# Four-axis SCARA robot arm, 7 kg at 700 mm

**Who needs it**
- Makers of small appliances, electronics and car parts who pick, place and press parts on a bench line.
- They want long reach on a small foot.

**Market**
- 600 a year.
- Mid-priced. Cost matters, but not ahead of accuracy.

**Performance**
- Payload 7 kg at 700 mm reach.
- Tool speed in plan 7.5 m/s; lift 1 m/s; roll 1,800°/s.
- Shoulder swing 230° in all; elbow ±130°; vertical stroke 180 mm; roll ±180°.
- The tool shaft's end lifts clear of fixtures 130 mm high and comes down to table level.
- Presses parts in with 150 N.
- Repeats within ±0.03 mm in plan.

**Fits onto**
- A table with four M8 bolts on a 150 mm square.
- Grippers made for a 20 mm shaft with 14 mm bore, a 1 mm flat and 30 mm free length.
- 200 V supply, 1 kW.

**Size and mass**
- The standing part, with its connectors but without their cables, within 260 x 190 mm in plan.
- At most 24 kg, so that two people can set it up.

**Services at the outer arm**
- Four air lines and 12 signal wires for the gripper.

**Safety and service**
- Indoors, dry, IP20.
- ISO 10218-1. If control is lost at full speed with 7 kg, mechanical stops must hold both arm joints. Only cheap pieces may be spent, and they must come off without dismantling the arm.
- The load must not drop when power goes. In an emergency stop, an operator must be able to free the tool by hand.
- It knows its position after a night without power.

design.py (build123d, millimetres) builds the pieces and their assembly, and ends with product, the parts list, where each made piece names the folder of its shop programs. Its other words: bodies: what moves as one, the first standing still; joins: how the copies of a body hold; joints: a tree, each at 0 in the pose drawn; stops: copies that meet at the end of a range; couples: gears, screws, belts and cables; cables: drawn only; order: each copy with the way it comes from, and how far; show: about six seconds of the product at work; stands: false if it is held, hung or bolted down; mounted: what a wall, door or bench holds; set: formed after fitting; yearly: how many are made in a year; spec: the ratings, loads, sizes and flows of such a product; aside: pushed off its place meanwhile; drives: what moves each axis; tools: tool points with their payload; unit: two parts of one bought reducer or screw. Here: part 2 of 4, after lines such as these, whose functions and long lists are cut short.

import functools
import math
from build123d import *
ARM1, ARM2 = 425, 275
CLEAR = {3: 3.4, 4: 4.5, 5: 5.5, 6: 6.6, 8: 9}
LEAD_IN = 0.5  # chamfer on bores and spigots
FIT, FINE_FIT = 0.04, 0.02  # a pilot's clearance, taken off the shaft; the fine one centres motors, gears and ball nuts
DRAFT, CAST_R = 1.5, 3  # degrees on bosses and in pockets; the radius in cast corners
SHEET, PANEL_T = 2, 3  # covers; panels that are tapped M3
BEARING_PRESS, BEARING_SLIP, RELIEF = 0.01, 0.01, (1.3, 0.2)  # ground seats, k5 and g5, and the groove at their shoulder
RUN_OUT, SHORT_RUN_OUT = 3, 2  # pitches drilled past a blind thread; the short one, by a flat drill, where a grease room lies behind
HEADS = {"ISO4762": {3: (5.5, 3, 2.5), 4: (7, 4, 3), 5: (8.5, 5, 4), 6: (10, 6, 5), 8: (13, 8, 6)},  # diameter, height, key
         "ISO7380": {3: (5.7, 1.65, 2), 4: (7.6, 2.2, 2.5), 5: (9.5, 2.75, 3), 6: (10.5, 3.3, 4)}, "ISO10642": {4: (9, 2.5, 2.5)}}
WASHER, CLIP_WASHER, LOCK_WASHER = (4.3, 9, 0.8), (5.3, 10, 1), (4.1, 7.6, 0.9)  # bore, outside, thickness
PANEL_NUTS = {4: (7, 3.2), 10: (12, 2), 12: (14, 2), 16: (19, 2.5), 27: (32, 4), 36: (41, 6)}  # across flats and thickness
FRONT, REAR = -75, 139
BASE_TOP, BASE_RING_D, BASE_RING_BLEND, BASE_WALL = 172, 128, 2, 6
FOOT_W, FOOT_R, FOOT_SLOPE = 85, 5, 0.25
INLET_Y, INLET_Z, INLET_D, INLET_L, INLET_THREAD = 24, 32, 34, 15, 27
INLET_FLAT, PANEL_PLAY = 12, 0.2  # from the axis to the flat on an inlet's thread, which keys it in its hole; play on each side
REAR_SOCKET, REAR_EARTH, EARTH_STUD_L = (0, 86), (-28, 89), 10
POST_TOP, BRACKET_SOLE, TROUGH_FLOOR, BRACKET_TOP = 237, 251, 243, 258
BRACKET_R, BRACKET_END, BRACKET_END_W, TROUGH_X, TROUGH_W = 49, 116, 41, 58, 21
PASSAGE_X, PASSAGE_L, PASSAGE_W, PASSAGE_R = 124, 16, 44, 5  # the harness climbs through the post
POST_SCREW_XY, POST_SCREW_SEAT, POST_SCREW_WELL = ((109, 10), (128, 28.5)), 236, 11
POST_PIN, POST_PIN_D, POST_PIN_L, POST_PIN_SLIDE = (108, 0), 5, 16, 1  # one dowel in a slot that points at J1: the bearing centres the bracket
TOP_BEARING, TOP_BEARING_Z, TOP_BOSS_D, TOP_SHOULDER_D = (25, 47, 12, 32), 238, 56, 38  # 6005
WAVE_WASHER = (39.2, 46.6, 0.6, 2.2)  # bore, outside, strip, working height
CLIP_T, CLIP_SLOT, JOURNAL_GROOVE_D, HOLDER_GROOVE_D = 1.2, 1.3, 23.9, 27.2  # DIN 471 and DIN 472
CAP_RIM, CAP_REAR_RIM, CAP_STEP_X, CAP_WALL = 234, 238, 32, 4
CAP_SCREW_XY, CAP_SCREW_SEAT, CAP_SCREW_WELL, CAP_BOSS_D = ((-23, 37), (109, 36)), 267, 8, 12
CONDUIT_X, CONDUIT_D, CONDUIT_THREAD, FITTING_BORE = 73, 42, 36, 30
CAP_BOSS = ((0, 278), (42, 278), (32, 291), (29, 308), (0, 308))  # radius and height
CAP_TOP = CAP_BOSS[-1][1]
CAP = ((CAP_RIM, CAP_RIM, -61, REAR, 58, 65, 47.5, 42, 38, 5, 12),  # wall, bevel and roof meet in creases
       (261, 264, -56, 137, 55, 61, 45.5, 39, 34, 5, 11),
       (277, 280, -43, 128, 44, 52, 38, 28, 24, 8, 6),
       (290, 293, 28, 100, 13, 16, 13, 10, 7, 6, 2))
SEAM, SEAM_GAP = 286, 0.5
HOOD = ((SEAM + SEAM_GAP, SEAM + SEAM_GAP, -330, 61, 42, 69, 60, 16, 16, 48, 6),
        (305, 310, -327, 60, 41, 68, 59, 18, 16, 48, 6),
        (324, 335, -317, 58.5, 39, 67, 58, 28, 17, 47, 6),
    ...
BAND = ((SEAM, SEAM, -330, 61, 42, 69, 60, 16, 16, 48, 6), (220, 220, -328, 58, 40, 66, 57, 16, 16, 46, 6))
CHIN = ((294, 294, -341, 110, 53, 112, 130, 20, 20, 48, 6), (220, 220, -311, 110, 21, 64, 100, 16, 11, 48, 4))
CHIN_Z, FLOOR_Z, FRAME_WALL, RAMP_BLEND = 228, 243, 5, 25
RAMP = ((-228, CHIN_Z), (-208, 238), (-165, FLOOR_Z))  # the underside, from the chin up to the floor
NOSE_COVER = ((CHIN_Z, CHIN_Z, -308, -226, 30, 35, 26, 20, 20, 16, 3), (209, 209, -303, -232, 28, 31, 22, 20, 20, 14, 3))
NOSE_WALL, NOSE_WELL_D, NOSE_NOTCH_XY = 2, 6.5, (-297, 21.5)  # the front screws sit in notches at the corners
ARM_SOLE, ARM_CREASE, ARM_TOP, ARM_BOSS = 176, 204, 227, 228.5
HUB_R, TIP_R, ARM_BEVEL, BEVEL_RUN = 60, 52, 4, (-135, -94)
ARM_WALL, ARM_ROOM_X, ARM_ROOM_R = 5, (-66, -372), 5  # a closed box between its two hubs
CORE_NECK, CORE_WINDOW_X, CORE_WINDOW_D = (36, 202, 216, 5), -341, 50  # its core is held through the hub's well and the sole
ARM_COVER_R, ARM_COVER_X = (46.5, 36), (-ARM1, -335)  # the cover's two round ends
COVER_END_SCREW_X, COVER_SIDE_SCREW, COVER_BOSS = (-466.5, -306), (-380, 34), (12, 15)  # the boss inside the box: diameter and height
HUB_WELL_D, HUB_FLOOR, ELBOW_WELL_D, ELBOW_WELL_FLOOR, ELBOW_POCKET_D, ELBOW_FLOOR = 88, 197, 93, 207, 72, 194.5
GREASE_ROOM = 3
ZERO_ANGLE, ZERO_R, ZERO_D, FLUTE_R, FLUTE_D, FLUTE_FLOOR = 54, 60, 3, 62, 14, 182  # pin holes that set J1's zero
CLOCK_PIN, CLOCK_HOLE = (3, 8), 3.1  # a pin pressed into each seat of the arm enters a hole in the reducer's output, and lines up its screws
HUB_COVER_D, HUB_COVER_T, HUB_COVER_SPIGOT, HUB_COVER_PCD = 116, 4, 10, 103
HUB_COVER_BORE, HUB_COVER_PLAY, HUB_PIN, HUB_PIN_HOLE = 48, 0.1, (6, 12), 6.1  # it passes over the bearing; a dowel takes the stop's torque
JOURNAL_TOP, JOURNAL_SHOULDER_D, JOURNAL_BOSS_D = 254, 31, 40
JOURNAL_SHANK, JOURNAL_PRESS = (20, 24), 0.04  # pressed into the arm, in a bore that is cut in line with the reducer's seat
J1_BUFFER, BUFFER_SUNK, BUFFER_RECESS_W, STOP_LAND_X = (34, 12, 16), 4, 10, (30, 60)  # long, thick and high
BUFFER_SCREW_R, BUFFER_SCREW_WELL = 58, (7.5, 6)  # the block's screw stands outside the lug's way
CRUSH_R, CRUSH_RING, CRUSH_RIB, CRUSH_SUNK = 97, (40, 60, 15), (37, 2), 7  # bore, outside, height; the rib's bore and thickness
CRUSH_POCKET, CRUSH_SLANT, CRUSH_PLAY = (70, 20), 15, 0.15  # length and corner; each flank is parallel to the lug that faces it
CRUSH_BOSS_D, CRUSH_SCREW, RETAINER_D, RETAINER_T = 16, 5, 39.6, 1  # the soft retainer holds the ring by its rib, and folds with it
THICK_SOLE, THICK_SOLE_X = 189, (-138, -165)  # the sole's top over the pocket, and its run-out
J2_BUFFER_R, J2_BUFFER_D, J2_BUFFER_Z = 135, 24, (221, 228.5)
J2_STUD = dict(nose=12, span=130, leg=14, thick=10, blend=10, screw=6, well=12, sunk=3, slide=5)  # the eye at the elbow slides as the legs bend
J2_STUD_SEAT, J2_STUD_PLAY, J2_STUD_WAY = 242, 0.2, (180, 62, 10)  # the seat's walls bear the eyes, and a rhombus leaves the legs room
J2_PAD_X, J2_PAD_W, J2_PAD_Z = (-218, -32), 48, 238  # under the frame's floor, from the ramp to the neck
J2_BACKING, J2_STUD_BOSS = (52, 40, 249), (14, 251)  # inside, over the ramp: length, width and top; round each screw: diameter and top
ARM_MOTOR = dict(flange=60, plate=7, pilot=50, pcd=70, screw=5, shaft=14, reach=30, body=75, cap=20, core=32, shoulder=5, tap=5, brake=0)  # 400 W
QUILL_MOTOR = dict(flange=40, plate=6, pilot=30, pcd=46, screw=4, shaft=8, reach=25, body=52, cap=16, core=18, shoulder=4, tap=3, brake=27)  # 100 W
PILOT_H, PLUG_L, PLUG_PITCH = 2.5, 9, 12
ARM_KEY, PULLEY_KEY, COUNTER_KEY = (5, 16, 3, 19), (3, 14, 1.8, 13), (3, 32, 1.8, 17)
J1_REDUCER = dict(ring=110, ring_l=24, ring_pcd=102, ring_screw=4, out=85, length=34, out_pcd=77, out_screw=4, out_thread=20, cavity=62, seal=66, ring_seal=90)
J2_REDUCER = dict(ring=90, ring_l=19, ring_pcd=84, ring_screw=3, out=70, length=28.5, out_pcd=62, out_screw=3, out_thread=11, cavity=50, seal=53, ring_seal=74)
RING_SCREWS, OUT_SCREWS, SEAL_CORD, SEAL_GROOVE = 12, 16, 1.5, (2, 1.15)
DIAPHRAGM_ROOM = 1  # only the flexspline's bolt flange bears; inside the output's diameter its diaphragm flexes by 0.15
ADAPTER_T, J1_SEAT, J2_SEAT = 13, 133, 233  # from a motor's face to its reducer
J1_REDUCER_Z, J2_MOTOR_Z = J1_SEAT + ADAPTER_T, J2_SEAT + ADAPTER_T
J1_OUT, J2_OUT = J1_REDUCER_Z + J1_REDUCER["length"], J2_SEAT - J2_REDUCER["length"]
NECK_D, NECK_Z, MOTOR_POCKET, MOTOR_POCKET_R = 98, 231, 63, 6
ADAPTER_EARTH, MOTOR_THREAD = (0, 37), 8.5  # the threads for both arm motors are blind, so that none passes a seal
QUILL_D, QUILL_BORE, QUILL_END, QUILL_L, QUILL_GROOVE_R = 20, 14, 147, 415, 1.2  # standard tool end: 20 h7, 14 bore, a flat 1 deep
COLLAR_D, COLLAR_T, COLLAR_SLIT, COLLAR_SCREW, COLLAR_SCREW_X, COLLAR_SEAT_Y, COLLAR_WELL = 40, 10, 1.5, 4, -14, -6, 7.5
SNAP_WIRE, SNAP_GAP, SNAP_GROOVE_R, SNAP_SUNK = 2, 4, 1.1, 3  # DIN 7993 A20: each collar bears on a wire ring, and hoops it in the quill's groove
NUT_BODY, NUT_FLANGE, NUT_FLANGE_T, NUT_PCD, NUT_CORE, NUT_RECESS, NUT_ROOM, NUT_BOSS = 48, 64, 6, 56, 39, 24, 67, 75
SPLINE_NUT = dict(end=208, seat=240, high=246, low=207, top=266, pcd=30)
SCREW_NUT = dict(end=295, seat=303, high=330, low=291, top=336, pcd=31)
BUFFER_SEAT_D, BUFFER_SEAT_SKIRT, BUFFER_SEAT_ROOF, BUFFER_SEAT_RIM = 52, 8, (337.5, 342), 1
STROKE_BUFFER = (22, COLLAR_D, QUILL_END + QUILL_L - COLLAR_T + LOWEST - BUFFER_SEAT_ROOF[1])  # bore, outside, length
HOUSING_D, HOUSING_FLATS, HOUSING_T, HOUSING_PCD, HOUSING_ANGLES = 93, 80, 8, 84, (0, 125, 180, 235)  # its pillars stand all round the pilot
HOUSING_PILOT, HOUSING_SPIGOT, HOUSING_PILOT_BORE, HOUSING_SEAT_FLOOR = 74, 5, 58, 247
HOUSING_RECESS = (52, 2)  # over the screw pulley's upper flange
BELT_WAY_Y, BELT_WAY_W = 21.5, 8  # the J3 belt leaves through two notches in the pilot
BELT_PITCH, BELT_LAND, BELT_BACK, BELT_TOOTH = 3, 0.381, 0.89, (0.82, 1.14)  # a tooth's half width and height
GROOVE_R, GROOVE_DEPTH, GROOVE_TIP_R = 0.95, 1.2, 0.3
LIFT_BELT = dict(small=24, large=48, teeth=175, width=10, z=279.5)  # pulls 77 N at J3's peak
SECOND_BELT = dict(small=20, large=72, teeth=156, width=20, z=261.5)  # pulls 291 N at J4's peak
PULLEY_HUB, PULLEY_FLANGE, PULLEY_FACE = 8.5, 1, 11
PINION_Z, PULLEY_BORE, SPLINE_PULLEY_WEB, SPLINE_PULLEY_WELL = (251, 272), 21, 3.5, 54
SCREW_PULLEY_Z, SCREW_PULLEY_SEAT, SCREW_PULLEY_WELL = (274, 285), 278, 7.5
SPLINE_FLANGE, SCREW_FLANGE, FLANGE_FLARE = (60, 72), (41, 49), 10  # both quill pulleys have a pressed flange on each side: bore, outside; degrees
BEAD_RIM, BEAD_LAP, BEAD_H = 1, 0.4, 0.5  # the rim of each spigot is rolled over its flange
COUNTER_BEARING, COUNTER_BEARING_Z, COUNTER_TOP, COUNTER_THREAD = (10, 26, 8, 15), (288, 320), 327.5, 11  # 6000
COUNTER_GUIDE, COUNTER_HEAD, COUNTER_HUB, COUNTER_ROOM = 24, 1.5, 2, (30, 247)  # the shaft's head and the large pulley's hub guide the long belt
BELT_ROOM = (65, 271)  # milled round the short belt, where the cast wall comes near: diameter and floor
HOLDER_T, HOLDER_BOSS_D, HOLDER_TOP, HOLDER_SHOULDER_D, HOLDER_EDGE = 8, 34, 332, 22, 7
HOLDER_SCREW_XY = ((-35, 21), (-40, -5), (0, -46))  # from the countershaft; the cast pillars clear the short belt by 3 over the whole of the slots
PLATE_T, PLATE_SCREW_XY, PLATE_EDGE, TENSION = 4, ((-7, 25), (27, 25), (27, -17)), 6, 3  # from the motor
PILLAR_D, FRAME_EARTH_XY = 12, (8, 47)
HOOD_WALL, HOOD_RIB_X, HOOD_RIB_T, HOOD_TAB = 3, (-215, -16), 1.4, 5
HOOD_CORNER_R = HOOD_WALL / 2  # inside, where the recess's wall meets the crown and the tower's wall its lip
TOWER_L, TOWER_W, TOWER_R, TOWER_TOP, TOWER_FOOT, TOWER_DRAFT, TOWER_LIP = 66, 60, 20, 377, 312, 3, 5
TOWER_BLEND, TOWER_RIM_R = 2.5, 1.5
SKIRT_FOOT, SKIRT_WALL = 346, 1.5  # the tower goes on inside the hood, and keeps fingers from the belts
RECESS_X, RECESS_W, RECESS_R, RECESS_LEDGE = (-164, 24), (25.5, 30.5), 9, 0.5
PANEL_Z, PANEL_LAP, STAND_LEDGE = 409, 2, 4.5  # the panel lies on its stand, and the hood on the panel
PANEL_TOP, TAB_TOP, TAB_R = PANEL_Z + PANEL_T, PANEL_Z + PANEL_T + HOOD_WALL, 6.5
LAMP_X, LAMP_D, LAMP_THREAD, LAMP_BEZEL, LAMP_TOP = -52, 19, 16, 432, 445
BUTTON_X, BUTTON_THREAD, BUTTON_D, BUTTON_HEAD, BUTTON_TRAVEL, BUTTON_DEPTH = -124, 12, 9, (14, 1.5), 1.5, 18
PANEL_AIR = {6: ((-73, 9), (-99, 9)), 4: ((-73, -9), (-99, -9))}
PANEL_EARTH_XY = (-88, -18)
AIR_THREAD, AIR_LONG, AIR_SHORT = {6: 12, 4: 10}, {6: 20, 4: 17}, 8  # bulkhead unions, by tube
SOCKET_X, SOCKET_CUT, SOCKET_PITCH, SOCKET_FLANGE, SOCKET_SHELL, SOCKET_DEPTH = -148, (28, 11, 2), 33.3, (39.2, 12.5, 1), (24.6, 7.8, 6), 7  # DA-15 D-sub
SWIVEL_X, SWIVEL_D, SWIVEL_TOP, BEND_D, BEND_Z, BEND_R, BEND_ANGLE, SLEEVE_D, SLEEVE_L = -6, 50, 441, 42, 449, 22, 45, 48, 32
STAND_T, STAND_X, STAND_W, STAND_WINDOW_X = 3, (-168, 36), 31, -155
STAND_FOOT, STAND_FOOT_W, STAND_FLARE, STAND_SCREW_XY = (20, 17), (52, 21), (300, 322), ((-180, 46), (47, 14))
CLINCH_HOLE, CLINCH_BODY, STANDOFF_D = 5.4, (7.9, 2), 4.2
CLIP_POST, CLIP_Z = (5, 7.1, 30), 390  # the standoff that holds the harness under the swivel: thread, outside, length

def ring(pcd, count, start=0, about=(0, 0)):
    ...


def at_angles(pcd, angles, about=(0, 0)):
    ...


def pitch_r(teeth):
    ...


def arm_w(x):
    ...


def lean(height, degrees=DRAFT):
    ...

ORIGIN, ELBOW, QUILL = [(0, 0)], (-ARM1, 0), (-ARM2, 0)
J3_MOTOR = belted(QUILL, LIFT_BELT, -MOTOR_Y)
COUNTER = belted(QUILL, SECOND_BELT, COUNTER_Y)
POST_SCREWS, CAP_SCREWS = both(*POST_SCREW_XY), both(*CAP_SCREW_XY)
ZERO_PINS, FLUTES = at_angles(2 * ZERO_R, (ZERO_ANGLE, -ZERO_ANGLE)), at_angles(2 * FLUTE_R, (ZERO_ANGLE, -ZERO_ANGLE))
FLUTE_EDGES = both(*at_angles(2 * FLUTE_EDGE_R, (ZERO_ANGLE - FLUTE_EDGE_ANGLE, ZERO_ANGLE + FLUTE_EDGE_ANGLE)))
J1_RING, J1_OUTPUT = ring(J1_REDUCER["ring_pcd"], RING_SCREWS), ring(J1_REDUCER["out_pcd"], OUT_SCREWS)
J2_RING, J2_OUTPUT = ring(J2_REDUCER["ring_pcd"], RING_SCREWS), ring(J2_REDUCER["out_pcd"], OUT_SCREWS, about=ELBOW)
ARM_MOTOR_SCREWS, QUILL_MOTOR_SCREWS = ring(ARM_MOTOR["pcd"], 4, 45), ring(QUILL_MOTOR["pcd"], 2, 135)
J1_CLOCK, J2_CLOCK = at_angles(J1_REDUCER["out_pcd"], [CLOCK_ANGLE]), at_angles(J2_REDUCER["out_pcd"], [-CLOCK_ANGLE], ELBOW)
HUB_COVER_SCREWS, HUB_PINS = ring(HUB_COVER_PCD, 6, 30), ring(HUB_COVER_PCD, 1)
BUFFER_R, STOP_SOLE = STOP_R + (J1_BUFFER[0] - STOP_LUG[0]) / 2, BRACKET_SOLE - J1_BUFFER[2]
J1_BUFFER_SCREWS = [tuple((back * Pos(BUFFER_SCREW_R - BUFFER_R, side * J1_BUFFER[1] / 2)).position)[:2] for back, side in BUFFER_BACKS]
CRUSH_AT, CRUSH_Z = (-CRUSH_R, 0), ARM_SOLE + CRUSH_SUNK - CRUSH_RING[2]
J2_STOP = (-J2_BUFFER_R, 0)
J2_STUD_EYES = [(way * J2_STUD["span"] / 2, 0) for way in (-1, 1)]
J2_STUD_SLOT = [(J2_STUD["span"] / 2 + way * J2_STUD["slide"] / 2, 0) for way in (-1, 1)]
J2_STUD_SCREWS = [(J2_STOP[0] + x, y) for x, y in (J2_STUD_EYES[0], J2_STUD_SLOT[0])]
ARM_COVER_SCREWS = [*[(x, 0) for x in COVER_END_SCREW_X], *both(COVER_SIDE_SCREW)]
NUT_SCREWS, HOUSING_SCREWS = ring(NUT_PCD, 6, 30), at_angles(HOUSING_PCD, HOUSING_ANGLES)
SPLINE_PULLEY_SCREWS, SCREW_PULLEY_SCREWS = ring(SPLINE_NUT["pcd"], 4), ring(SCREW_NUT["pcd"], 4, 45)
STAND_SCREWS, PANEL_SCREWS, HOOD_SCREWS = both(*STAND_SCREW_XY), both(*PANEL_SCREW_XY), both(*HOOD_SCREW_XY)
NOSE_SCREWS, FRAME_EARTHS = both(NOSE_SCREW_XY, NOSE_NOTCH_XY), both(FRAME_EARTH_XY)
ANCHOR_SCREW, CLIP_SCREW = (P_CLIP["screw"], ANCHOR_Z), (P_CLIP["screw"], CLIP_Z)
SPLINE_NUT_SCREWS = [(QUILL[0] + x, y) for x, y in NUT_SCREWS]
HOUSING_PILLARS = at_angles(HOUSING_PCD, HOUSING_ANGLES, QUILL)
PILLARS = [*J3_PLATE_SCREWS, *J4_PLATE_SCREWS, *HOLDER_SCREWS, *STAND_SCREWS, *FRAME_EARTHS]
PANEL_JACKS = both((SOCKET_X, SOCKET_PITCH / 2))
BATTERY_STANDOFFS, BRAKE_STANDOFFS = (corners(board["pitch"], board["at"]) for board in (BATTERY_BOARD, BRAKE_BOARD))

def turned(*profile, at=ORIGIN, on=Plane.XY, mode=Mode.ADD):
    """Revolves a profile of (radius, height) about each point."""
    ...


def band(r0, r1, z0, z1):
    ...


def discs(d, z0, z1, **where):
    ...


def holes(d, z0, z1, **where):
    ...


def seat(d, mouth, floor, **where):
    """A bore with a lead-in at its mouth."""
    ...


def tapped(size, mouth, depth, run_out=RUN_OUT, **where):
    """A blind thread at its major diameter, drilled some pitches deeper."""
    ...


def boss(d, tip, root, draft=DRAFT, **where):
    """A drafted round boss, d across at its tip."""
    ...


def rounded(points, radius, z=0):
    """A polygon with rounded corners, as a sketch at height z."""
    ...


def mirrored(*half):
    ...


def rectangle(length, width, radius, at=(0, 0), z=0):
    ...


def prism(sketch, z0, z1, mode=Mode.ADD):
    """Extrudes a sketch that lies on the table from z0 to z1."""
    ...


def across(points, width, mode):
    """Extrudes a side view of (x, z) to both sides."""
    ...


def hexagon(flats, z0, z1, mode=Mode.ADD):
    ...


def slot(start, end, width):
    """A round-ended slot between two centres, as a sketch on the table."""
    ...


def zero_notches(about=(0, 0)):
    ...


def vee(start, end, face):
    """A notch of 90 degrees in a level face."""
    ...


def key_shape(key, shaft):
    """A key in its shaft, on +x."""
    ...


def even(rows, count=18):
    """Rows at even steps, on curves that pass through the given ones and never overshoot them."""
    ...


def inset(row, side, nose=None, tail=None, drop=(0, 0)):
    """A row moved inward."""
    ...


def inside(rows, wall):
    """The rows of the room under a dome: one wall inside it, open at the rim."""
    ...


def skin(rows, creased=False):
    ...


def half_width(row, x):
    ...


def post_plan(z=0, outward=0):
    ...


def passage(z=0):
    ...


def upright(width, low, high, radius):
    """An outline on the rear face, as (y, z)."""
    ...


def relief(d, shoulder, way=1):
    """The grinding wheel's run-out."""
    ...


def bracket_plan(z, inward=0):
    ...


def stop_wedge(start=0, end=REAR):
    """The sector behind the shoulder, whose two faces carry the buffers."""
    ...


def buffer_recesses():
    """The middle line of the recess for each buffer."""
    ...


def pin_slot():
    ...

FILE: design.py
def bracket_skin(stock=0):
    with BuildPart() as bracket:
        loft([bracket_plan(POST_TOP), bracket_plan(BRACKET_TOP + stock, lean(BRACKET_TOP + stock - POST_TOP))])
        with BuildPart(mode=Mode.SUBTRACT):  # the stop lug's way
            discs(4 * BRACKET_R, POST_TOP, BRACKET_SOLE)
            extrude(stop_wedge().moved(Pos(0, 0, POST_TOP)), amount=BRACKET_SOLE - POST_TOP, taper=-DRAFT, mode=Mode.SUBTRACT)
        extrude(stop_wedge(*STOP_LAND_X).moved(Pos(0, 0, POST_TOP)), amount=STOP_SOLE - POST_TOP, taper=DRAFT)  # backs the buffers' whole height
        boss(TOP_BOSS_D, POST_TOP, BRACKET_SOLE)
        loft([post_plan(BASE_TOP - stock, -lean(stock, 1)), post_plan(POST_TOP, lean(POST_TOP - BASE_TOP, 1))])
        trough = rectangle(REAR - TROUGH_X, 2 * TROUGH_W, PASSAGE_R, ((REAR + TROUGH_X) / 2, 0), TROUGH_FLOOR)
        extrude(trough, amount=BRACKET_TOP + stock - TROUGH_FLOOR + 1, taper=-2 * DRAFT, mode=Mode.SUBTRACT)
    return bracket.part


def make_bracket():
    with BuildPart() as bracket:
        add(bracket_skin())
        prism(passage(), BASE_TOP, BRACKET_TOP, Mode.SUBTRACT)
        seat(TOP_BEARING[1], POST_TOP, TOP_BEARING_Z + TOP_BEARING[2] + WAVE_WASHER[3])
        holes(TOP_SHOULDER_D, POST_TOP, BRACKET_TOP)
        holes(CLEAR[6], BASE_TOP, POST_SCREW_SEAT, at=POST_SCREWS)
        holes(POST_SCREW_WELL, POST_SCREW_SEAT, BRACKET_TOP, at=POST_SCREWS)
        prism(pin_slot(), BASE_TOP, BASE_TOP + POST_PIN_L / 2 + 2, Mode.SUBTRACT)
        for ends in buffer_recesses():
            prism(slot(*ends, BUFFER_RECESS_W), STOP_SOLE, BRACKET_SOLE, Mode.SUBTRACT)
        holes(4, BRACKET_SOLE, BRACKET_TOP, at=CAP_SCREWS[:2] + J1_BUFFER_SCREWS)
        tapped(4, BRACKET_TOP, -10, at=CAP_SCREWS[2:])
    return bracket.part


@functools.cache
def cap_skin():
    with BuildPart() as cap:
        add(skin(CAP, creased=True))
        turned(*CAP_BOSS, at=[(CONDUIT_X, 0)])
    return cap.part


def cap_room(seat_z=BRACKET_TOP):
    with BuildPart() as room:
        add(skin(inside(CAP, CAP_WALL + 0.5), creased=True))
        boss(CONDUIT_THREAD + 8, CAP_TOP - 12, CAP_SCREW_SEAT, draft=8, at=[(CONDUIT_X, 0)])
        for x, y in CAP_SCREWS:  # screw bosses, tied to the wall
            boss(CAP_BOSS_D, seat_z, CAP_TOP, at=[(x, y)], mode=Mode.SUBTRACT)
            tie = rectangle(CAP_WALL - 0.5, 2 * CAP_BOSS_D, 0, (x, y + math.copysign(CAP_BOSS_D, y)), BRACKET_TOP + 2)
            extrude(tie, amount=CAP_TOP - BRACKET_TOP, taper=-DRAFT, mode=Mode.SUBTRACT)
    return room.part


def cap_step():
    """The side view of the step in the rim, behind the hub."""
    return (CAP_STEP_X, CAP_RIM - 1), (REAR + 9, CAP_RIM - 1), (REAR + 9, CAP_REAR_RIM), (CAP_STEP_X + 6, CAP_REAR_RIM)


def make_cap():
    with BuildPart() as cap:
        add(cap_skin())
        add(cap_room(), mode=Mode.SUBTRACT)
        across(cap_step(), FOOT_W, Mode.SUBTRACT)
        holes(CONDUIT_THREAD, CAP_SCREW_SEAT, CAP_TOP, at=[(CONDUIT_X, 0)])
        holes(CLEAR[4], BRACKET_TOP, CAP_SCREW_SEAT, at=CAP_SCREWS)
        holes(CAP_SCREW_WELL, CAP_SCREW_SEAT, CAP_TOP, at=CAP_SCREWS)
    return cap.part


# ---- Inner arm
def arm_plan(z, inward):
    hub, tip = HUB_R - inward, TIP_R - inward
    with BuildSketch(Plane.XY.offset(z)) as shape:
        with BuildLine():
            ThreePointArc((0, -hub), (hub, 0), (0, hub))
            Line((0, hub), (-ARM1, tip))
            ThreePointArc((-ARM1, tip), (-ARM1 - tip, 0), (-ARM1, -tip))
            Line((-ARM1, -tip), (0, -hub))
        make_face()
    return shape.sketch


def bevel_plan(z):
    """The bevel under the crease, which runs out before the hub."""
    inward = lean(ARM_TOP - ARM_CREASE, 1) + ARM_BEVEL * (ARM_CREASE - z) / (ARM_CREASE - ARM_SOLE)
    (start, end), tip = BEVEL_RUN, TIP_R - inward
    flare = (arm_w(end) - arm_w(start) + ARM_BEVEL) / (end - start)
    half = [(-ARM1, tip), (start, arm_w(start) - inward), (2 * HUB_R, arm_w(start) - inward + flare * (2 * HUB_R - start))]
    with BuildSketch(Plane.XY.offset(z)) as shape:
        with BuildLine():
            Polyline(*mirrored(*half))
            ThreePointArc((-ARM1, tip), (-ARM1 - tip, 0), (-ARM1, -tip))
        make_face()
    return shape.sketch


def arm_skin(sole=ARM_SOLE, top=ARM_BOSS):
    with BuildPart() as arm:
        loft([arm_plan(sole, lean(ARM_TOP - sole, 1)), arm_plan(ARM_TOP, 0)])
        loft([bevel_plan(sole), bevel_plan(ARM_TOP)], mode=Mode.INTERSECT)
        boss(2 * HUB_R - 2, top, ARM_TOP - 1)
        boss(2 * TIP_R - 2, top, ARM_TOP - 1, at=[ELBOW])
        for x, y in at_angles(2 * (HUB_R - 2), (ZERO_ANGLE, -ZERO_ANGLE)):  # lugs for the zero pins
            boss(FLUTE_D - 3, sole, ARM_TOP, draft=1, at=[(x, y)])
    return arm.part


def arm_room(sole=ARM_SOLE):
    """The hollow of the box, with the neck and the window that hold its core."""
    floor, roof, (boss_d, boss_h) = ARM_SOLE + ARM_WALL, ARM_TOP - ARM_WALL, COVER_BOSS
    with BuildPart() as room:
        for x, low in ((ARM_ROOM_X[0], THICK_SOLE), (THICK_SOLE_X[0], THICK_SOLE), (THICK_SOLE_X[1], floor), (ARM_ROOM_X[1], floor)):
            half, bevel = arm_w(x) - ARM_WALL - lean(ARM_TOP - ARM_CREASE, 1), ARM_BEVEL * (ARM_CREASE - low) / (ARM_CREASE - floor)
            with BuildSketch(Plane.YZ.offset(x)) as section:
                Polygon(*[(y, z) for z, y in mirrored((low, half - bevel), (ARM_CREASE, half), (roof, half))][::-1], align=None)
                fillet([v for v in section.vertices() if v.Y != ARM_CREASE], ARM_ROOM_R)
        loft(ruled=True)
        fillet(room.faces().filter_by(Axis.X).edges(), CAST_R)
        boss(boss_d, ARM_SOLE + boss_h, floor, at=[(COVER_END_SCREW_X[1], 0)], mode=Mode.SUBTRACT)
        discs(CORE_WINDOW_D, sole, floor, at=[(CORE_WINDOW_X, 0)])
        extrude(Plane.YZ.offset(ARM_ROOM_X[0]) * upright(*CORE_NECK), amount=-ARM_ROOM_X[0] - (HUB_WELL_D + JOURNAL_BOSS_D) / 4, dir=(1, 0, 0))
    return room.part


def crush_pocket():
    """Its flanks close in toward the elbow; its ends leave the ring room to spread."""
    (length, corner), slant = CRUSH_POCKET, math.radians(CRUSH_SLANT)
    half = (CRUSH_RING[1] / 2 + CRUSH_PLAY) / math.cos(slant)
    return rounded(mirrored(*[(x - CRUSH_R, half + x * math.tan(slant)) for x in (-length / 2, length / 2)]), corner)


def make_inner_arm():
    with BuildPart() as arm:
        add(arm_skin())
        add(arm_room(), mode=Mode.SUBTRACT)
        # shoulder: the reducer's output from below; its screws, the journal and the hub cover from above
        seat(J1_REDUCER["out"], ARM_SOLE, J1_OUT)
        holes(J1_REDUCER["cavity"], J1_OUT, J1_OUT + GREASE_ROOM)
        seat(HUB_WELL_D, ARM_BOSS, HUB_FLOOR)
        discs(JOURNAL_BOSS_D, HUB_FLOOR, ARM_BOSS)
        seat(JOURNAL_SHANK[0], ARM_BOSS, J1_OUT)
        holes(CLEAR[J1_REDUCER["out_screw"]], J1_OUT, HUB_FLOOR, at=J1_OUTPUT)
        holes(CLOCK_PIN[0] - FINE_FIT, J1_OUT, J1_OUT + CLOCK_PIN[1] / 2, at=J1_CLOCK)
        tapped(4, ARM_BOSS, -10, at=HUB_COVER_SCREWS)
        holes(HUB_PIN[0] - FIT / 2, ARM_BOSS + HUB_COVER_T - HUB_PIN[1], ARM_BOSS, at=HUB_PINS)
        holes(FLUTE_D, FLUTE_FLOOR, ARM_BOSS, at=FLUTES + FLUTE_EDGES)
        holes(ZERO_D, ARM_SOLE, FLUTE_FLOOR, at=ZERO_PINS)
        # the crush ring, from below
        prism(crush_pocket(), ARM_SOLE, ARM_SOLE + CRUSH_SUNK, Mode.SUBTRACT)
        discs(CRUSH_BOSS_D, ARM_SOLE, ARM_SOLE + CRUSH_SUNK, at=[CRUSH_AT])
        holes(CRUSH_SCREW, ARM_SOLE, THICK_SOLE, at=[CRUSH_AT])
        # elbow: the reducer from above, its screws from below
        seat(ELBOW_WELL_D, ARM_BOSS, ELBOW_WELL_FLOOR, at=[ELBOW])
        seat(J2_REDUCER["out"], ELBOW_WELL_FLOOR, J2_OUT, at=[ELBOW])
        holes(J2_REDUCER["cavity"], J2_OUT - GREASE_ROOM, J2_OUT, at=[ELBOW])
        holes(ELBOW_POCKET_D, ARM_SOLE, ELBOW_FLOOR, at=[ELBOW])
        holes(CLEAR[J2_REDUCER["out_screw"]], ELBOW_FLOOR, J2_OUT, at=J2_OUTPUT)
        holes(CLOCK_PIN[0] - FINE_FIT, J2_OUT - CLOCK_PIN[1] / 2, J2_OUT, at=J2_CLOCK)
        for ends in zero_notches(ELBOW):
            vee(*ends, ARM_BOSS)
        tapped(4, ARM_SOLE, 10, at=ARM_COVER_SCREWS)
    return arm.part


def make_crush_ring():  # J1's hard stop; left soft, so that it yields at a known force
    (bore, outside, high), (rib, rib_t) = CRUSH_RING, CRUSH_RIB
    with BuildPart() as crush_ring:
        discs(outside, 0, high)
        chamfer(crush_ring.edges().filter_by(GeomType.CIRCLE), LEAD_IN)
        seat(bore, 0, high - CRUSH_SUNK)
        seat(bore, high, high - CRUSH_SUNK + rib_t)
        holes(rib, 0, high)
    return crush_ring.part


def make_ring_retainer():
    with BuildPart() as retainer:
        discs(RETAINER_D, 0, RETAINER_T)
        holes(CLEAR[CRUSH_SCREW], 0, RETAINER_T)
    return retainer.part


def make_arm_cover():  # hides the elbow's screws and the core's window, and bears no load
    (large, small), (front, rear) = ARM_COVER_R, ARM_COVER_X
    touch = math.degrees(math.acos((large - small) / (rear - front)))
    wide, narrow = (at_angles(2 * r, (touch, -touch), (x, 0)) for r, x in zip(ARM_COVER_R, ARM_COVER_X))
    with BuildPart() as cover:
        with BuildSketch():
            with BuildLine():
                ThreePointArc(wide[0], (front - large, 0), wide[1])
                Line(wide[1], narrow[1])
                ThreePointArc(narrow[1], (rear + small, 0), narrow[0])
                Line(narrow[0], wide[0])
            make_face()
        extrude(amount=SHEET)
        holes(CLEAR[4], 0, SHEET, at=ARM_COVER_SCREWS)
    return cover.part

# ---- Outer arm
def tub(rows, lift=0, chin=CHIN_Z):
    """The frame's band, closed by its floor, ramp and chin."""
    ramp = [(x - lift / 3, z + lift) for x, z in RAMP]
    slope = (ramp[1][0] - ramp[0][0]) / (ramp[1][1] - ramp[0][1])
    with BuildPart() as body:
        add(skin(rows))
        with BuildSketch(Plane.XZ) as side:
            Polygon((-2 * ARM2, 0), (ARM2, 0), (ARM2, FLOOR_Z + lift), ramp[2], ramp[1], (ramp[0][0] - slope * (CHIN_Z - chin), chin + lift), (-2 * ARM2, chin + lift), align=None)
            fillet([v for v in side.vertices() if ramp[1][0] - 1 < v.X < 0], RAMP_BLEND)
        extrude(amount=FOOT_W, both=True, mode=Mode.SUBTRACT)
        fillet([e for e in body.edges() if e.bounding_box().max.Z < FLOOR_Z + lift + 1 and e.geom_type != GeomType.LINE], CAST_R)
    return body.part


def frame_skin(stock=0):
    with BuildPart() as frame:
        add(tub(BAND, chin=CHIN_Z - stock))
        add(skin(CHIN), mode=Mode.INTERSECT)
        boss(NECK_D, NECK_Z - stock, FLOOR_Z + 1)
        pad = rectangle(J2_PAD_X[1] - J2_PAD_X[0], J2_PAD_W, CAST_R, (sum(J2_PAD_X) / 2, 0), J2_PAD_Z)
        extrude(pad, amount=FLOOR_Z + 1 - J2_PAD_Z, taper=-DRAFT)
    return frame.part


def frame_room(top=SEAM + 1, stock=0):
    with BuildPart() as room:
        add(tub([inset(BAND[0], FRAME_WALL, drop=(SEAM - top, SEAM - top)), inset(BAND[1], FRAME_WALL)], FRAME_WALL))
        add(skin([inset(row, FRAME_WALL + 0.5) for row in CHIN]), mode=Mode.INTERSECT)
        boss(NUT_BOSS, SPLINE_NUT["seat"] + stock, CHIN_Z, at=[QUILL], mode=Mode.SUBTRACT)
        # the floor is thicker over the front eye of J2's stop, and round its screws
        length, width, backing = J2_BACKING
        extrude(rectangle(length, width, PILLAR_D, (J2_PAD_X[0] + length / 2, 0), backing), amount=CHIN_Z - backing, taper=-DRAFT, mode=Mode.SUBTRACT)
        boss(*J2_STUD_BOSS, FLOOR_Z, at=J2_STUD_SCREWS, mode=Mode.SUBTRACT)
        # pillars up to the seam; those near the wall are tied to it
        for x, y in PILLARS + HOUSING_PILLARS:
            size, tie = PILLAR_D + 3 * ((x, y) in HOUSING_PILLARS), 0 if abs(y) < 25 and QUILL[0] < x < 0 else 2 * PILLAR_D
            heading = math.degrees(math.atan2(y, x - QUILL[0])) if x < QUILL[0] else 0 if x > 2 * PILLAR_D else math.copysign(90, y)
            with BuildSketch(Plane.XY.offset(top)):
                with Locations(Pos(x, y) * Rot(0, 0, heading) * Pos(tie / 2, 0)):
                    SlotCenterToCenter(tie, size) if tie else Circle(size / 2)
            extrude(amount=CHIN_Z - top, taper=-DRAFT, mode=Mode.SUBTRACT)
    return room.part


def stud_seat():
    """The slot that holds the eyes of J2's stop, and the room for its legs."""
    length, width, corner = J2_STUD_WAY
    way = rounded([(length / 2, 0), (0, width / 2), (-length / 2, 0), (0, -width / 2)], corner)
    return [shape.moved(Pos(*J2_STOP)) for shape in (slot(*J2_STUD_EYES, J2_BUFFER_D + J2_STUD_PLAY), way)]


def make_frame():
    with BuildPart() as frame:
        add(frame_skin())
        add(frame_room(), mode=Mode.SUBTRACT)
        # elbow drive
        seat(J2_REDUCER["ring"], NECK_Z, J2_SEAT)
        holes(J2_REDUCER["out"], J2_SEAT, J2_SEAT + DIAPHRAGM_ROOM)
        prism(rectangle(MOTOR_POCKET, MOTOR_POCKET, MOTOR_POCKET_R), J2_MOTOR_Z, J2_MOTOR_Z + 4, Mode.SUBTRACT)
        seat(ARM_MOTOR["pilot"], J2_MOTOR_Z, J2_SEAT)
        tapped(ARM_MOTOR["screw"], J2_MOTOR_Z, -MOTOR_THREAD, SHORT_RUN_OUT, at=ARM_MOTOR_SCREWS)
        tapped(J2_REDUCER["ring_screw"], J2_SEAT, 8, at=J2_RING)
        for ends in zero_notches():
            vee(*ends, NECK_Z)
        # J2's stop
        for shape in stud_seat():
            prism(shape, CHIN_Z, J2_STUD_SEAT, Mode.SUBTRACT)
        holes(J2_STUD["screw"], J2_STUD_SEAT, J2_STUD_BOSS[1], at=J2_STUD_SCREWS)
        # the two nuts of the quill
        seat(HOUSING_PILOT, SEAM, HOUSING_SEAT_FLOOR, at=[QUILL])
        holes(NUT_ROOM, SPLINE_NUT["seat"], HOUSING_SEAT_FLOOR, at=[QUILL])
        seat(NUT_BODY, SPLINE_NUT["seat"], CHIN_Z, at=[QUILL])
        holes(4, CHIN_Z, SPLINE_NUT["seat"], at=SPLINE_NUT_SCREWS)
        holes(*COUNTER_ROOM, PINION_Z[0], at=[COUNTER])
        holes(*BELT_ROOM, SEAM, at=[COUNTER])
        tapped(3, CHIN_Z, 7, at=NOSE_SCREWS)
        tapped(4, SEAM, -11, at=PILLARS + HOUSING_PILLARS)
    return frame.part


def stud_outline():
    """Two legs between the stud and its two eyes."""
    with BuildSketch() as outline:
        with Locations(*ORIGIN, *J2_STUD_EYES):
            Circle(J2_BUFFER_D / 2)
        Rectangle(J2_STUD["span"], J2_STUD["leg"])
        fillet([v for v in outline.vertices() if abs(v.Y) > 1], J2_STUD["blend"])
    return outline.sketch


def make_buffer_stud():  # J2's hard stop; left soft, so that it yields at a known force; z = 0 on its seat; only the shank shows
    under, (tip, shoulder) = -J2_STUD["thick"], (z - J2_STUD_SEAT for z in J2_BUFFER_Z)
    with BuildPart() as stud:
        prism(stud_outline(), under, 0)
        discs(J2_BUFFER_D, shoulder, under)
        discs(J2_STUD["nose"] - FIT, tip, shoulder)
        chamfer(stud.edges().sort_by(Axis.Z)[0], LEAD_IN)
        for width, top in ((CLEAR[J2_STUD["screw"]], 0), (J2_STUD["well"], under + J2_STUD["sunk"])):
            holes(width, under, top, at=J2_STUD_EYES[:1])
            prism(slot(*J2_STUD_SLOT, width), under, top, Mode.SUBTRACT)
    return stud.part


def nose_wells(width, top):
    """Two closed wells for screws behind the quill, and two notches that open toward the front corners."""
    sole = NOSE_COVER[1][0]
    boss(width, top, sole, draft=1, at=NOSE_SCREWS[:2], mode=Mode.SUBTRACT)
    for x, y in NOSE_SCREWS[2:]:
        notch = slot((x, y), (QUILL[0] + 1.5 * (x - QUILL[0]), 1.5 * y), width)
        extrude(notch.moved(Pos(0, 0, top)), amount=sole - top, taper=-1, mode=Mode.SUBTRACT)


def nose_room():
    (top, bottom), share = NOSE_COVER, NOSE_WALL / (NOSE_COVER[0][0] - NOSE_COVER[1][0])
    with BuildPart() as room:
        add(skin([inset([a + (b - a) * t for a, b in zip(top, bottom)], NOSE_WALL) for t in (-share, 1 - share)]))
        fillet(room.edges().group_by(Axis.Z)[0], NOSE_WALL / 2)
        nose_wells(NOSE_WELL_D + 2 * NOSE_WALL, CHIN_Z)
    return room.part


def nose_skin():
    with BuildPart() as cover:
        add(skin(NOSE_COVER))
        fillet(cover.edges().group_by(Axis.Z)[0], NOSE_WALL)
        nose_wells(NOSE_WELL_D, CHIN_Z - NOSE_WALL)
    return cover.part


def make_nose_cover():
    with BuildPart() as cover:
        add(nose_skin())
        add(nose_room(), mode=Mode.SUBTRACT)
        holes(NUT_BODY + 0.6, NOSE_COVER[1][0], NOSE_COVER[1][0] + NOSE_WALL, at=[QUILL])
        holes(CLEAR[3], CHIN_Z - NOSE_WALL, CHIN_Z, at=NOSE_SCREWS)
    return cover.part


def recess_plan(outward=0, z=0):
    (front, rear), (narrow, wide) = RECESS_X, RECESS_W
    return rounded(mirrored((front - outward, narrow + outward), (rear + outward, wide + outward)), RECESS_R + outward, z)


def window(outward, screws, front=-ARM2):
    """An opening round the user panel's fittings, with a tab for each screw."""
    with BuildSketch() as opening:
        add(recess_plan(outward))
        add(rectangle(2 * ARM2, ARM2, 0, (front + ARM2, 0)), mode=Mode.INTERSECT)
        for x, y in screws:
            with Locations((x, y + math.copysign(TAB_R, y))):
                SlotCenterToCenter(2 * TAB_R, 2 * TAB_R, rotation=90, mode=Mode.SUBTRACT)
    return opening.sketch


def hood_window():
    return window(0, HOOD_SCREWS)


def stand_window():
    return window(-STAND_LEDGE, PANEL_SCREWS + HOOD_SCREWS, STAND_WINDOW_X)


def tower_plan(z, inward=0):
    grown = 2 * (lean(TOWER_TOP - z, TOWER_DRAFT) - inward)
    return rectangle(TOWER_L + grown, TOWER_W + grown, TOWER_R + grown / 2, QUILL, z)


@functools.cache
def hood_skin():
    high = HOOD[-1][1] + 2
    with BuildPart() as hood:
        loft([tower_plan(TOWER_FOOT), tower_plan(TOWER_TOP)])
        fillet(hood.edges().group_by(Axis.Z)[-1], TOWER_RIM_R)
        add(skin(even(HOOD)))
        fillet([e for e in hood.edges() if TOWER_FOOT < e.bounding_box().min.Z and e.bounding_box().max.Z < TOWER_TOP - 2 * TOWER_RIM_R], TOWER_BLEND)
        loft([recess_plan(RECESS_LEDGE, TAB_TOP), recess_plan(RECESS_LEDGE + lean(high - TAB_TOP), high)], mode=Mode.SUBTRACT)
    return hood.part


@functools.cache
def hood_room():
    high, roof = HOOD[-1][1] + 2, TOWER_TOP - HOOD_WALL
    with BuildPart() as room:
        add(skin(inside(even(HOOD), HOOD_WALL)))
        loft([recess_plan(HOOD_WALL - lean(PANEL_T), PANEL_Z), recess_plan(HOOD_WALL + lean(high - PANEL_TOP), high)], mode=Mode.SUBTRACT)
        fillet(room.edges(Select.NEW), HOOD_CORNER_R)
        prism(recess_plan(HOOD_WALL + HOOD_CORNER_R / 2), PANEL_Z, PANEL_TOP)  # the recess's wall ends on the panel
        loft([tower_plan(SKIRT_FOOT, HOOD_WALL - SKIRT_WALL), tower_plan(roof, HOOD_WALL - SKIRT_WALL - lean(roof - SKIRT_FOOT, TOWER_DRAFT + 0.6))], mode=Mode.SUBTRACT)
        loft([tower_plan(TOWER_FOOT, HOOD_WALL), tower_plan(roof, HOOD_WALL)])
        fillet([e for e in room.edges() if abs(e.center().Z - roof) < 0.01 and e.bounding_box().size.Z < 0.01], HOOD_CORNER_R)
    return room.part


@functools.cache
def hood_ribs():
    """Four ribs, whose ends reach into the frame and centre the rim."""
    tip, top = SEAM - HOOD_TAB, PANEL_Z - HOOD_WALL
    with BuildPart() as ribs:
        for x in HOOD_RIB_X:
            wall = half_width(BAND[0], x) - FRAME_WALL - 1
            for z, grown in ((tip, 0), (top, lean(top - tip, 0.55))):
                with BuildSketch(Plane.XY.offset(z)):
                    with Locations((x, wall - HOOD_TAB + 1 - grown)):
                        Rectangle(HOOD_RIB_T + 2 * grown, 4 * HOOD_TAB, align=(Align.CENTER, Align.MIN))
            loft()
            with BuildSketch(Plane.YZ.offset(x)):
                Polygon((wall - 1, tip), (2 * wall, tip), (2 * wall, SEAM + SEAM_GAP), (wall, SEAM + SEAM_GAP), align=None)
            extrude(amount=HOOD_TAB, both=True, mode=Mode.SUBTRACT)
        mirror(about=Plane.XZ)
        middle = inside(even(HOOD), HOOD_WALL / 2)
        add(skin([inset(middle[0], 0, drop=(HOOD_TAB + 1, HOOD_TAB + 1)), middle[0]]).fuse(skin(middle)), mode=Mode.INTERSECT)
    return ribs.part


def make_hood():  # lifts off over the user panel and slides along the conduit, with the harness left in place
    with BuildPart() as hood:
        add(hood_skin())
        add(hood_room(), mode=Mode.SUBTRACT)
        add(hood_ribs())
        prism(hood_window(), PANEL_TOP, TAB_TOP, Mode.SUBTRACT)
        holes(CLEAR[4] + 0.5, PANEL_TOP, TAB_TOP, at=HOOD_SCREWS)
        prism(tower_plan(TOWER_TOP, TOWER_LIP).moved(Pos(0, 0, -TOWER_TOP)), TOWER_TOP - HOOD_WALL, TOWER_TOP, Mode.SUBTRACT)
    return hood.part


def make_user_panel():
    with BuildPart() as panel:
        prism(recess_plan(PANEL_LAP), 0, PANEL_T)
        holes(CLEAR[4], 0, PANEL_T, at=PANEL_SCREWS + HOOD_SCREWS)
        for thread, x in ((CONDUIT_THREAD, SWIVEL_X), (LAMP_THREAD, LAMP_X), (BUTTON_THREAD, BUTTON_X)):
            holes(thread + 2 * PANEL_PLAY, 0, PANEL_T, at=[(x, 0)])
        for tube, places in PANEL_AIR.items():
            holes(AIR_THREAD[tube] + 2 * PANEL_PLAY, 0, PANEL_T, at=places)
        prism(rectangle(SOCKET_CUT[1], SOCKET_CUT[0], SOCKET_CUT[2], (SOCKET_X, 0)), 0, PANEL_T, Mode.SUBTRACT)
        holes(3, 0, PANEL_T, at=PANEL_JACKS)
        holes(4, 0, PANEL_T, at=[PANEL_EARTH_XY])
    return panel.part


def make_panel_stand():
    (front, rear), half, (low, high) = STAND_X, STAND_T / 2, STAND_FLARE
    with BuildPart() as stand:
        with BuildSketch(Plane.XZ):
            with BuildLine():
                FilletPolyline((front - STAND_FOOT[0], SEAM + half), (front + half, SEAM + half), (front + half, PANEL_Z - half),
                               (rear - half, PANEL_Z - half), (rear - half, SEAM + half), (rear + STAND_FOOT[1], SEAM + half), radius=STAND_T + half)
            trace(line_width=STAND_T)
        extrude(amount=FOOT_W, both=True)
        with BuildPart(mode=Mode.INTERSECT):  # each leg widens or narrows to its foot
            for way, foot in zip((-1, 1), STAND_FOOT_W):
                with BuildSketch(Plane.YZ):
                    Polygon(*[(y, z) for z, y in mirrored((SEAM, foot), (low, foot), (high, STAND_W), (PANEL_Z, STAND_W))][::-1], align=None)
                extrude(amount=way * ARM2)
        prism(stand_window(), PANEL_Z - STAND_T, PANEL_Z, Mode.SUBTRACT)
        holes(CLINCH_HOLE, PANEL_Z - STAND_T, PANEL_Z, at=PANEL_SCREWS + HOOD_SCREWS)
        holes(CLEAR[4] + 0.5, SEAM, SEAM + STAND_T, at=STAND_SCREWS)
        holes(STANDOFF_D, front, front + STAND_T, at=BRAKE_STANDOFFS, on=Plane.YZ)
        holes(CLIP_POST[1], rear - STAND_T, rear, at=[CLIP_SCREW], on=Plane.YZ)
    return stand.part


# ---- Drives of the quill
def tension_slots(points, thick):
    with BuildSketch() as slots:
        with Locations(*points):
            SlotCenterToCenter(TENSION, CLEAR[4])
    prism(slots.sketch, 0, thick, Mode.SUBTRACT)


def motor_plate_outline():
    front, ((_, top), _, (rear, low)) = -QUILL_MOTOR["flange"] / 2 - 1, PLATE_SCREW_XY
    return [(front, low - PLATE_EDGE), (rear + PLATE_EDGE + 1, low - PLATE_EDGE), (rear + PLATE_EDGE + 1, top + PLATE_EDGE), (front, top + PLATE_EDGE)]


def make_motor_plate():  # turned over for the other side
    with BuildPart() as plate:
        prism(rounded(motor_plate_outline(), 3), 0, PLATE_T)
        holes(QUILL_MOTOR["pilot"] + 0.3, 0, PLATE_T)
        holes(QUILL_MOTOR["screw"], 0, PLATE_T, at=QUILL_MOTOR_SCREWS)
        tension_slots(PLATE_SCREW_XY, PLATE_T)
    return plate.part


def holder_outline():
    """The flange's corners, counter-clockwise."""
    (ax, ay), (bx, by), (cx, cy), edge, boss_r = *HOLDER_SCREW_XY, HOLDER_EDGE, HOLDER_BOSS_D / 2 + 1
    return [(boss_r, -boss_r), (boss_r, boss_r), (ax + edge, ay + edge), (ax - edge - 2, ay + edge), (bx - edge - 1, by - edge), (cx - edge, cy - edge), (cx + edge + 2, cy - edge)]


def make_countershaft_holder():
    top, groove = HOLDER_TOP - SEAM, COUNTER_BEARING_Z[1] + COUNTER_BEARING[2] - SEAM
    with BuildPart() as holder:
        prism(rounded(holder_outline(), 5), 0, HOLDER_T)
        discs(HOLDER_BOSS_D, HOLDER_T, top)
        seat(COUNTER_BEARING[1], top, COUNTER_BEARING_Z[0] - SEAM)
        holes(HOLDER_SHOULDER_D, 0, top)
        holes(HOLDER_GROOVE_D, groove, groove + CLIP_SLOT)
        tension_slots(HOLDER_SCREW_XY, HOLDER_T)
    return holder.part


def pulley_r(teeth):
    return pitch_r(teeth) - BELT_LAND


@functools.cache
def pulley_section(teeth):
    """Round grooves with rounded tips, one of them on +x."""
    with BuildSketch() as section:
        Circle(pulley_r(teeth))
        with PolarLocations(pulley_r(teeth) - GROOVE_DEPTH + GROOVE_R, teeth):
            Circle(GROOVE_R, mode=Mode.SUBTRACT)
        fillet([v for v in section.vertices() if math.hypot(v.X, v.Y) > pulley_r(teeth) - 0.01], GROOVE_TIP_R)
    return section.sketch


def make_countershaft():  # its end screw clamps pulleys, spacers and inner rings against its head
    top = COUNTER_TOP - PINION_Z[0]
    with BuildPart() as shaft:
        discs(COUNTER_GUIDE, -COUNTER_HEAD, 0)
        discs(COUNTER_BEARING[0] - BEARING_SLIP, 0, top)
        chamfer(shaft.edges().sort_by(Axis.Z)[-1], LEAD_IN)
        relief(COUNTER_BEARING[0], 0)
        add(key_shape(COUNTER_KEY, COUNTER_BEARING[0]), mode=Mode.SUBTRACT)
        tapped(5, top, -COUNTER_THREAD)
    return shaft.part


def flange_spigots(bore, top, rolled):
    """A spigot on each face of a pulley. Its rim is turned upright, and rolled over the flange."""
    r, inner = bore / 2, bore / 2 - BEAD_RIM
    for face, way in ((0, -1), (top, 1)):
        level = face + way * PULLEY_FLANGE
        discs(bore, face, level)
        turned(*band(inner, r + BEAD_LAP * rolled, level, level + way * (BEAD_H if rolled else upright_rim(bore))))


def upright_rim(bore):
    """The height of the rim that fills the bead."""
    r, inner = bore / 2, bore / 2 - BEAD_RIM
    return round(BEAD_H * ((r + BEAD_LAP) ** 2 - inner ** 2) / (r ** 2 - inner ** 2), 1)


def make_spline_pulley(rolled=True):  # cut from toothed pulley bar
    top, web = PINION_Z[1] - PINION_Z[0], SPLINE_NUT["top"] - PINION_Z[0]
    with BuildPart() as pulley:
        prism(pulley_section(SECOND_BELT["large"]), 0, top)
        flange_spigots(SPLINE_FLANGE[0], top, rolled)
        seat(NUT_CORE, -PULLEY_FLANGE, web)
        holes(SPLINE_PULLEY_WELL, web + SPLINE_PULLEY_WEB, top + PULLEY_FLANGE)
        holes(PULLEY_BORE, 0, top)
        holes(CLEAR[4], 0, top, at=SPLINE_PULLEY_SCREWS)
    return pulley.part


def make_screw_pulley(rolled=True):  # cut from toothed pulley bar
    (low, high), top = SCREW_PULLEY_Z, SCREW_NUT["low"] - SCREW_PULLEY_Z[0]
    with BuildPart() as pulley:
        prism(pulley_section(LIFT_BELT["large"]), 0, high - low)
        flange_spigots(SCREW_FLANGE[0], high - low, rolled)
        discs(NUT_CORE, high - low, top)
        discs(NUT_RECESS - FIT, top, top + 2)
        chamfer(pulley.edges().sort_by(Axis.Z)[-1], LEAD_IN)
        holes(PULLEY_BORE, -PULLEY_FLANGE, top + 2)
        holes(CLEAR[4], 0, top, at=SCREW_PULLEY_SCREWS)
        holes(SCREW_PULLEY_WELL, -PULLEY_FLANGE, SCREW_PULLEY_SEAT - low, at=SCREW_PULLEY_SCREWS)
    return pulley.part


def belt_ways():
    """The middle lines of the two notches in the nut housing's pilot, from outside inward."""
    heading = Rot(0, 0, math.degrees(math.atan2(J3_MOTOR[1], J3_MOTOR[0] - QUILL[0])))
    return [[tuple((heading * Pos(x, side * BELT_WAY_Y)).position)[:2] for x in (HOUSING_D / 2, 0)] for side in (1, -1)]


def make_nut_housing():
    top = SCREW_NUT["seat"] - SEAM
    with BuildPart() as housing:
        discs(HOUSING_PILOT - FINE_FIT, -HOUSING_SPIGOT, 0)
        chamfer(housing.edges().sort_by(Axis.Z)[0], LEAD_IN)
        discs(HOUSING_D, 0, HOUSING_T)
        discs(NUT_ROOM, HOUSING_T, top)
        prism(rectangle(2 * HOUSING_D, HOUSING_FLATS, 0), -HOUSING_SPIGOT, top, Mode.INTERSECT)
        seat(NUT_BODY, top, 0)
        holes(HOUSING_PILOT_BORE, -HOUSING_SPIGOT, 0)
        holes(HOUSING_RECESS[0], 0, HOUSING_RECESS[1])
        for ends in belt_ways():
            prism(slot(*ends, BELT_WAY_W), -HOUSING_SPIGOT, 0, Mode.SUBTRACT)
        holes(CLEAR[4], 0, HOUSING_T, at=HOUSING_SCREWS)
        tapped(4, top, -12, at=NUT_SCREWS)
    return housing.part


def make_buffer_seat():  # stands on the screw nut's fixed ring and bridges the nut
    under, roof = (z - SCREW_NUT["high"] for z in BUFFER_SEAT_ROOF)
    with BuildPart() as cap:
        discs(BUFFER_SEAT_D, -BUFFER_SEAT_SKIRT, roof + BUFFER_SEAT_RIM)
        seat(NUT_BODY + FIT, -BUFFER_SEAT_SKIRT, 0)
        holes(NUT_CORE + 2, 0, under)
        holes(STROKE_BUFFER[0], under, roof)
        holes(STROKE_BUFFER[1] + 0.4, roof, roof + BUFFER_SEAT_RIM)
    return cap.part


def snap_recess():
    """The collar's recess, as (radius, height): its cone bears on the wire ring."""
    cone = COLLAR_T - SNAP_SUNK - SNAP_WIRE / 2 * math.sqrt(2)
    return (QUILL_D / 2 + SNAP_GROOVE_R, COLLAR_T), (QUILL_D / 2 + SNAP_GROOVE_R, cone + SNAP_GROOVE_R), (QUILL_D / 2, cone)


def make_collar():
    clamp = dict(at=[(COLLAR_SCREW_X, -COLLAR_T / 2)], on=Plane(origin=(0, 0, 0), x_dir=(1, 0, 0), z_dir=(0, 1, 0)))
    with BuildPart() as collar:
        discs(COLLAR_D, 0, COLLAR_T)
        chamfer(collar.edges().filter_by(GeomType.CIRCLE), LEAD_IN)
        seat(QUILL_D, 0, COLLAR_T)
        turned(*snap_recess(), (QUILL_D / 2, COLLAR_T), mode=Mode.SUBTRACT)
        Box(COLLAR_D, COLLAR_SLIT, COLLAR_T, align=(Align.MAX, Align.CENTER, Align.MIN), mode=Mode.SUBTRACT)
        holes(COLLAR_WELL, -COLLAR_D, COLLAR_SEAT_Y, **clamp)
        holes(CLEAR[COLLAR_SCREW], COLLAR_SEAT_Y, 0, **clamp)
        holes(COLLAR_SCREW, 0, COLLAR_D, **clamp)
    return collar.part


# ---- Bought: fasteners, bearings and seals
@functools.cache
def make_screw(name):
    standard, sizes = name.split(" M")
    size, length = map(int, sizes.split("x"))
    (head, high, key), r, tip = HEADS[standard][size], size / 2, size / 8
    crown = {"ISO4762": ((r, 0), (head / 2, 0), (head / 2, 0.9 * high), (0.45 * head, high), (0, high)),
             "ISO7380": ((r, 0), (head / 2, 0), (head / 2, 0.15 * high), (0.4 * head, 0.6 * high), (0.22 * head, high), (0, high)),
             "ISO10642": ((r, -high), (head / 2, 0), (0, 0))}[standard]
    with BuildPart() as screw:
        turned((0, -length), (r - tip, -length), (r, tip - length), *crown)
        hexagon(key, crown[-1][1] - 0.6 * high, crown[-1][1], Mode.SUBTRACT)
    return screw.part


@functools.cache
def make_sleeve(bore, outside, length):  # washers, spacers and standoffs
    with BuildPart() as sleeve:
        discs(outside, 0, length)
        holes(bore, 0, length)
    return sleeve.part


@functools.cache
def make_dowel(d, length):
    with BuildPart() as dowel:
        discs(d, 0, length)
        chamfer(dowel.edges().filter_by(GeomType.CIRCLE), d / 10)
    return dowel.part


def make_clinch_stud():
    with BuildPart() as stud:
        discs(4, 0, EARTH_STUD_L)
        chamfer(stud.edges().sort_by(Axis.Z)[-1], LEAD_IN)
    return stud.part


def make_lock_washer():  # pressed flat
    bore, outside, thick = LOCK_WASHER
    with BuildPart() as washer:
        add(make_sleeve(bore, outside, thick))
        with Locations(Pos(outside / 2, 0, thick / 2) * Rot(30, 0, 0)):
            Box(outside, 0.3, 4 * thick, mode=Mode.SUBTRACT)
    return washer.part


def make_snap_ring():
    gap = math.degrees(2 * math.asin(SNAP_GAP / QUILL_D))
    with BuildPart() as wire:
        Torus(QUILL_D / 2, SNAP_WIRE / 2, major_angle=360 - gap, rotation=(0, 0, gap / 2))
    return wire.part


def make_clinch_nut():
    with BuildPart() as nut:
        discs(CLINCH_BODY[0], 0, CLINCH_BODY[1])
        discs(CLINCH_HOLE, -0.9, 0)
        holes(4, -0.9, CLINCH_BODY[1])
    return nut.part


@functools.cache
def make_panel_nut(thread):
    flats, thick = PANEL_NUTS[thread]
    with BuildPart() as nut:
        discs(flats, 0, thick) if thread == INLET_THREAD else hexagon(flats, 0, thick)
        holes(thread, 0, thick)
    return nut.part


def make_inner_ring(bore, outside, width, shoulder):
    with BuildPart() as body:
        discs(shoulder, 0, width)
        discs(shoulder + 2, width / 3, 2 * width / 3)
        holes(bore, 0, width)
    return body.part


def make_outer_ring(bore, outside, width, shoulder):
    with BuildPart() as body:
        discs(outside, 0, width)
        chamfer(body.edges().filter_by(GeomType.CIRCLE), 0.3)
        holes(shoulder + 0.2, 0, width)
        holes(shoulder + 2.2, width / 3 - 0.03, 2 * width / 3 + 0.03)
    return body.part


def make_circlip(groove, way):  # way: 1 on a shaft, -1 in a bore
    r, wide, gap = groove / 2, 3, 4.2
    with BuildPart() as clip:
        with BuildSketch():
            with Locations((0, 0.2 * way * wide)):
                Circle(r + 0.8 * wide) if way > 0 else Circle(r + wide)
                if way < 0:
                    Circle(r - 0.8 * wide, mode=Mode.SUBTRACT)
            lugs = [(side * (gap / 2 + 1.8), -r - 1.6 * way + 0.6) for side in (1, -1)]
            with Locations(*lugs):
                Circle(2.2)
                Circle(0.9, mode=Mode.SUBTRACT)
            Circle(r, mode=Mode.SUBTRACT if way > 0 else Mode.INTERSECT)
            Rectangle(gap, groove, align=(Align.CENTER, Align.MAX), mode=Mode.SUBTRACT)
        extrude(amount=CLIP_T)
    return clip.part

def make_wave_washer():
    bore, outside, strip, high = WAVE_WASHER
    edges = [Edge.make_spline([(x, y, (high - strip) * math.cos(1.5 * math.atan2(y, x)) ** 2) for x, y in ring(d, 36)], periodic=True) for d in (bore, outside)]
    with BuildPart() as washer:
        extrude(Face.make_surface_from_curves(*edges), amount=strip, dir=(0, 0, 1))
    return washer.part


def make_o_ring(bore):
    with BuildPart() as seal:
        Torus((bore + SEAL_CORD) / 2, SEAL_CORD / 2)
    return seal.part


def make_buffer_pad():
    (length, thick, high), (well, deep), hole = J1_BUFFER, BUFFER_SCREW_WELL, [(BUFFER_SCREW_R - BUFFER_R, 0)]
    with BuildPart() as pad:
        prism(rectangle(length, thick, 0), 0, high)
        holes(CLEAR[4], 0, high, at=hole)
        holes(well, 0, deep, at=hole)
    return pad.part


# ---- Bought: servo motors, with the shaft toward +z from the flange's face
def motor_outline(motor):
    """The square case, with its corners relieved for the screws."""
    with BuildSketch() as outline:
        add(rectangle(motor["flange"], motor["flange"], motor["screw"] + 1))
        with PolarLocations(motor["pcd"] / 2 + motor["screw"], 4, 45):
            SlotCenterToCenter(2 * motor["screw"], 2 * motor["screw"] + 0.5, mode=Mode.SUBTRACT)
    return outline.sketch


def rotor_profile(motor, gap=0):
    r, core, body = motor["shaft"] / 2 + 1.5 + gap, motor["core"] / 2 + gap, motor["body"]
    end = -body - motor["brake"] - motor["cap"] / 2 - gap
    return (0, end), (r, end), (r, 12 - body - gap), (core, 12 - body - gap), (core, gap - 14), (r, gap - 14), (r, PILOT_H)


def make_stator(motor):
    with BuildPart() as stator:
        prism(motor_outline(motor), -motor["body"], -motor["plate"])
        prism(rectangle(motor["flange"], motor["flange"], motor["screw"] + 1), -motor["plate"], 0)
        discs(motor["pilot"] - FINE_FIT, 0, PILOT_H)
        holes(CLEAR[motor["screw"]], -motor["plate"], 0, at=ring(motor["pcd"], 4, 45))
        turned(*rotor_profile(motor, FIT), (0, PILOT_H), mode=Mode.SUBTRACT)
    return stator.part


def make_key(key, shaft):
    with BuildPart() as bar:
        add(key_shape(key, shaft))
    return bar.part


def make_rotor(motor, key):
    r, reach, shoulder = motor["shaft"] / 2, motor["reach"], motor["shoulder"]
    with BuildPart() as rotor:
        turned(*rotor_profile(motor), (r + 1.5, shoulder), (r, shoulder), (r, reach - LEAD_IN), (r - LEAD_IN, reach), (0, reach))
        add(key_shape(key, motor["shaft"]), mode=Mode.SUBTRACT)
        tapped(motor["tap"], reach, -2 * motor["tap"])
    return rotor.part
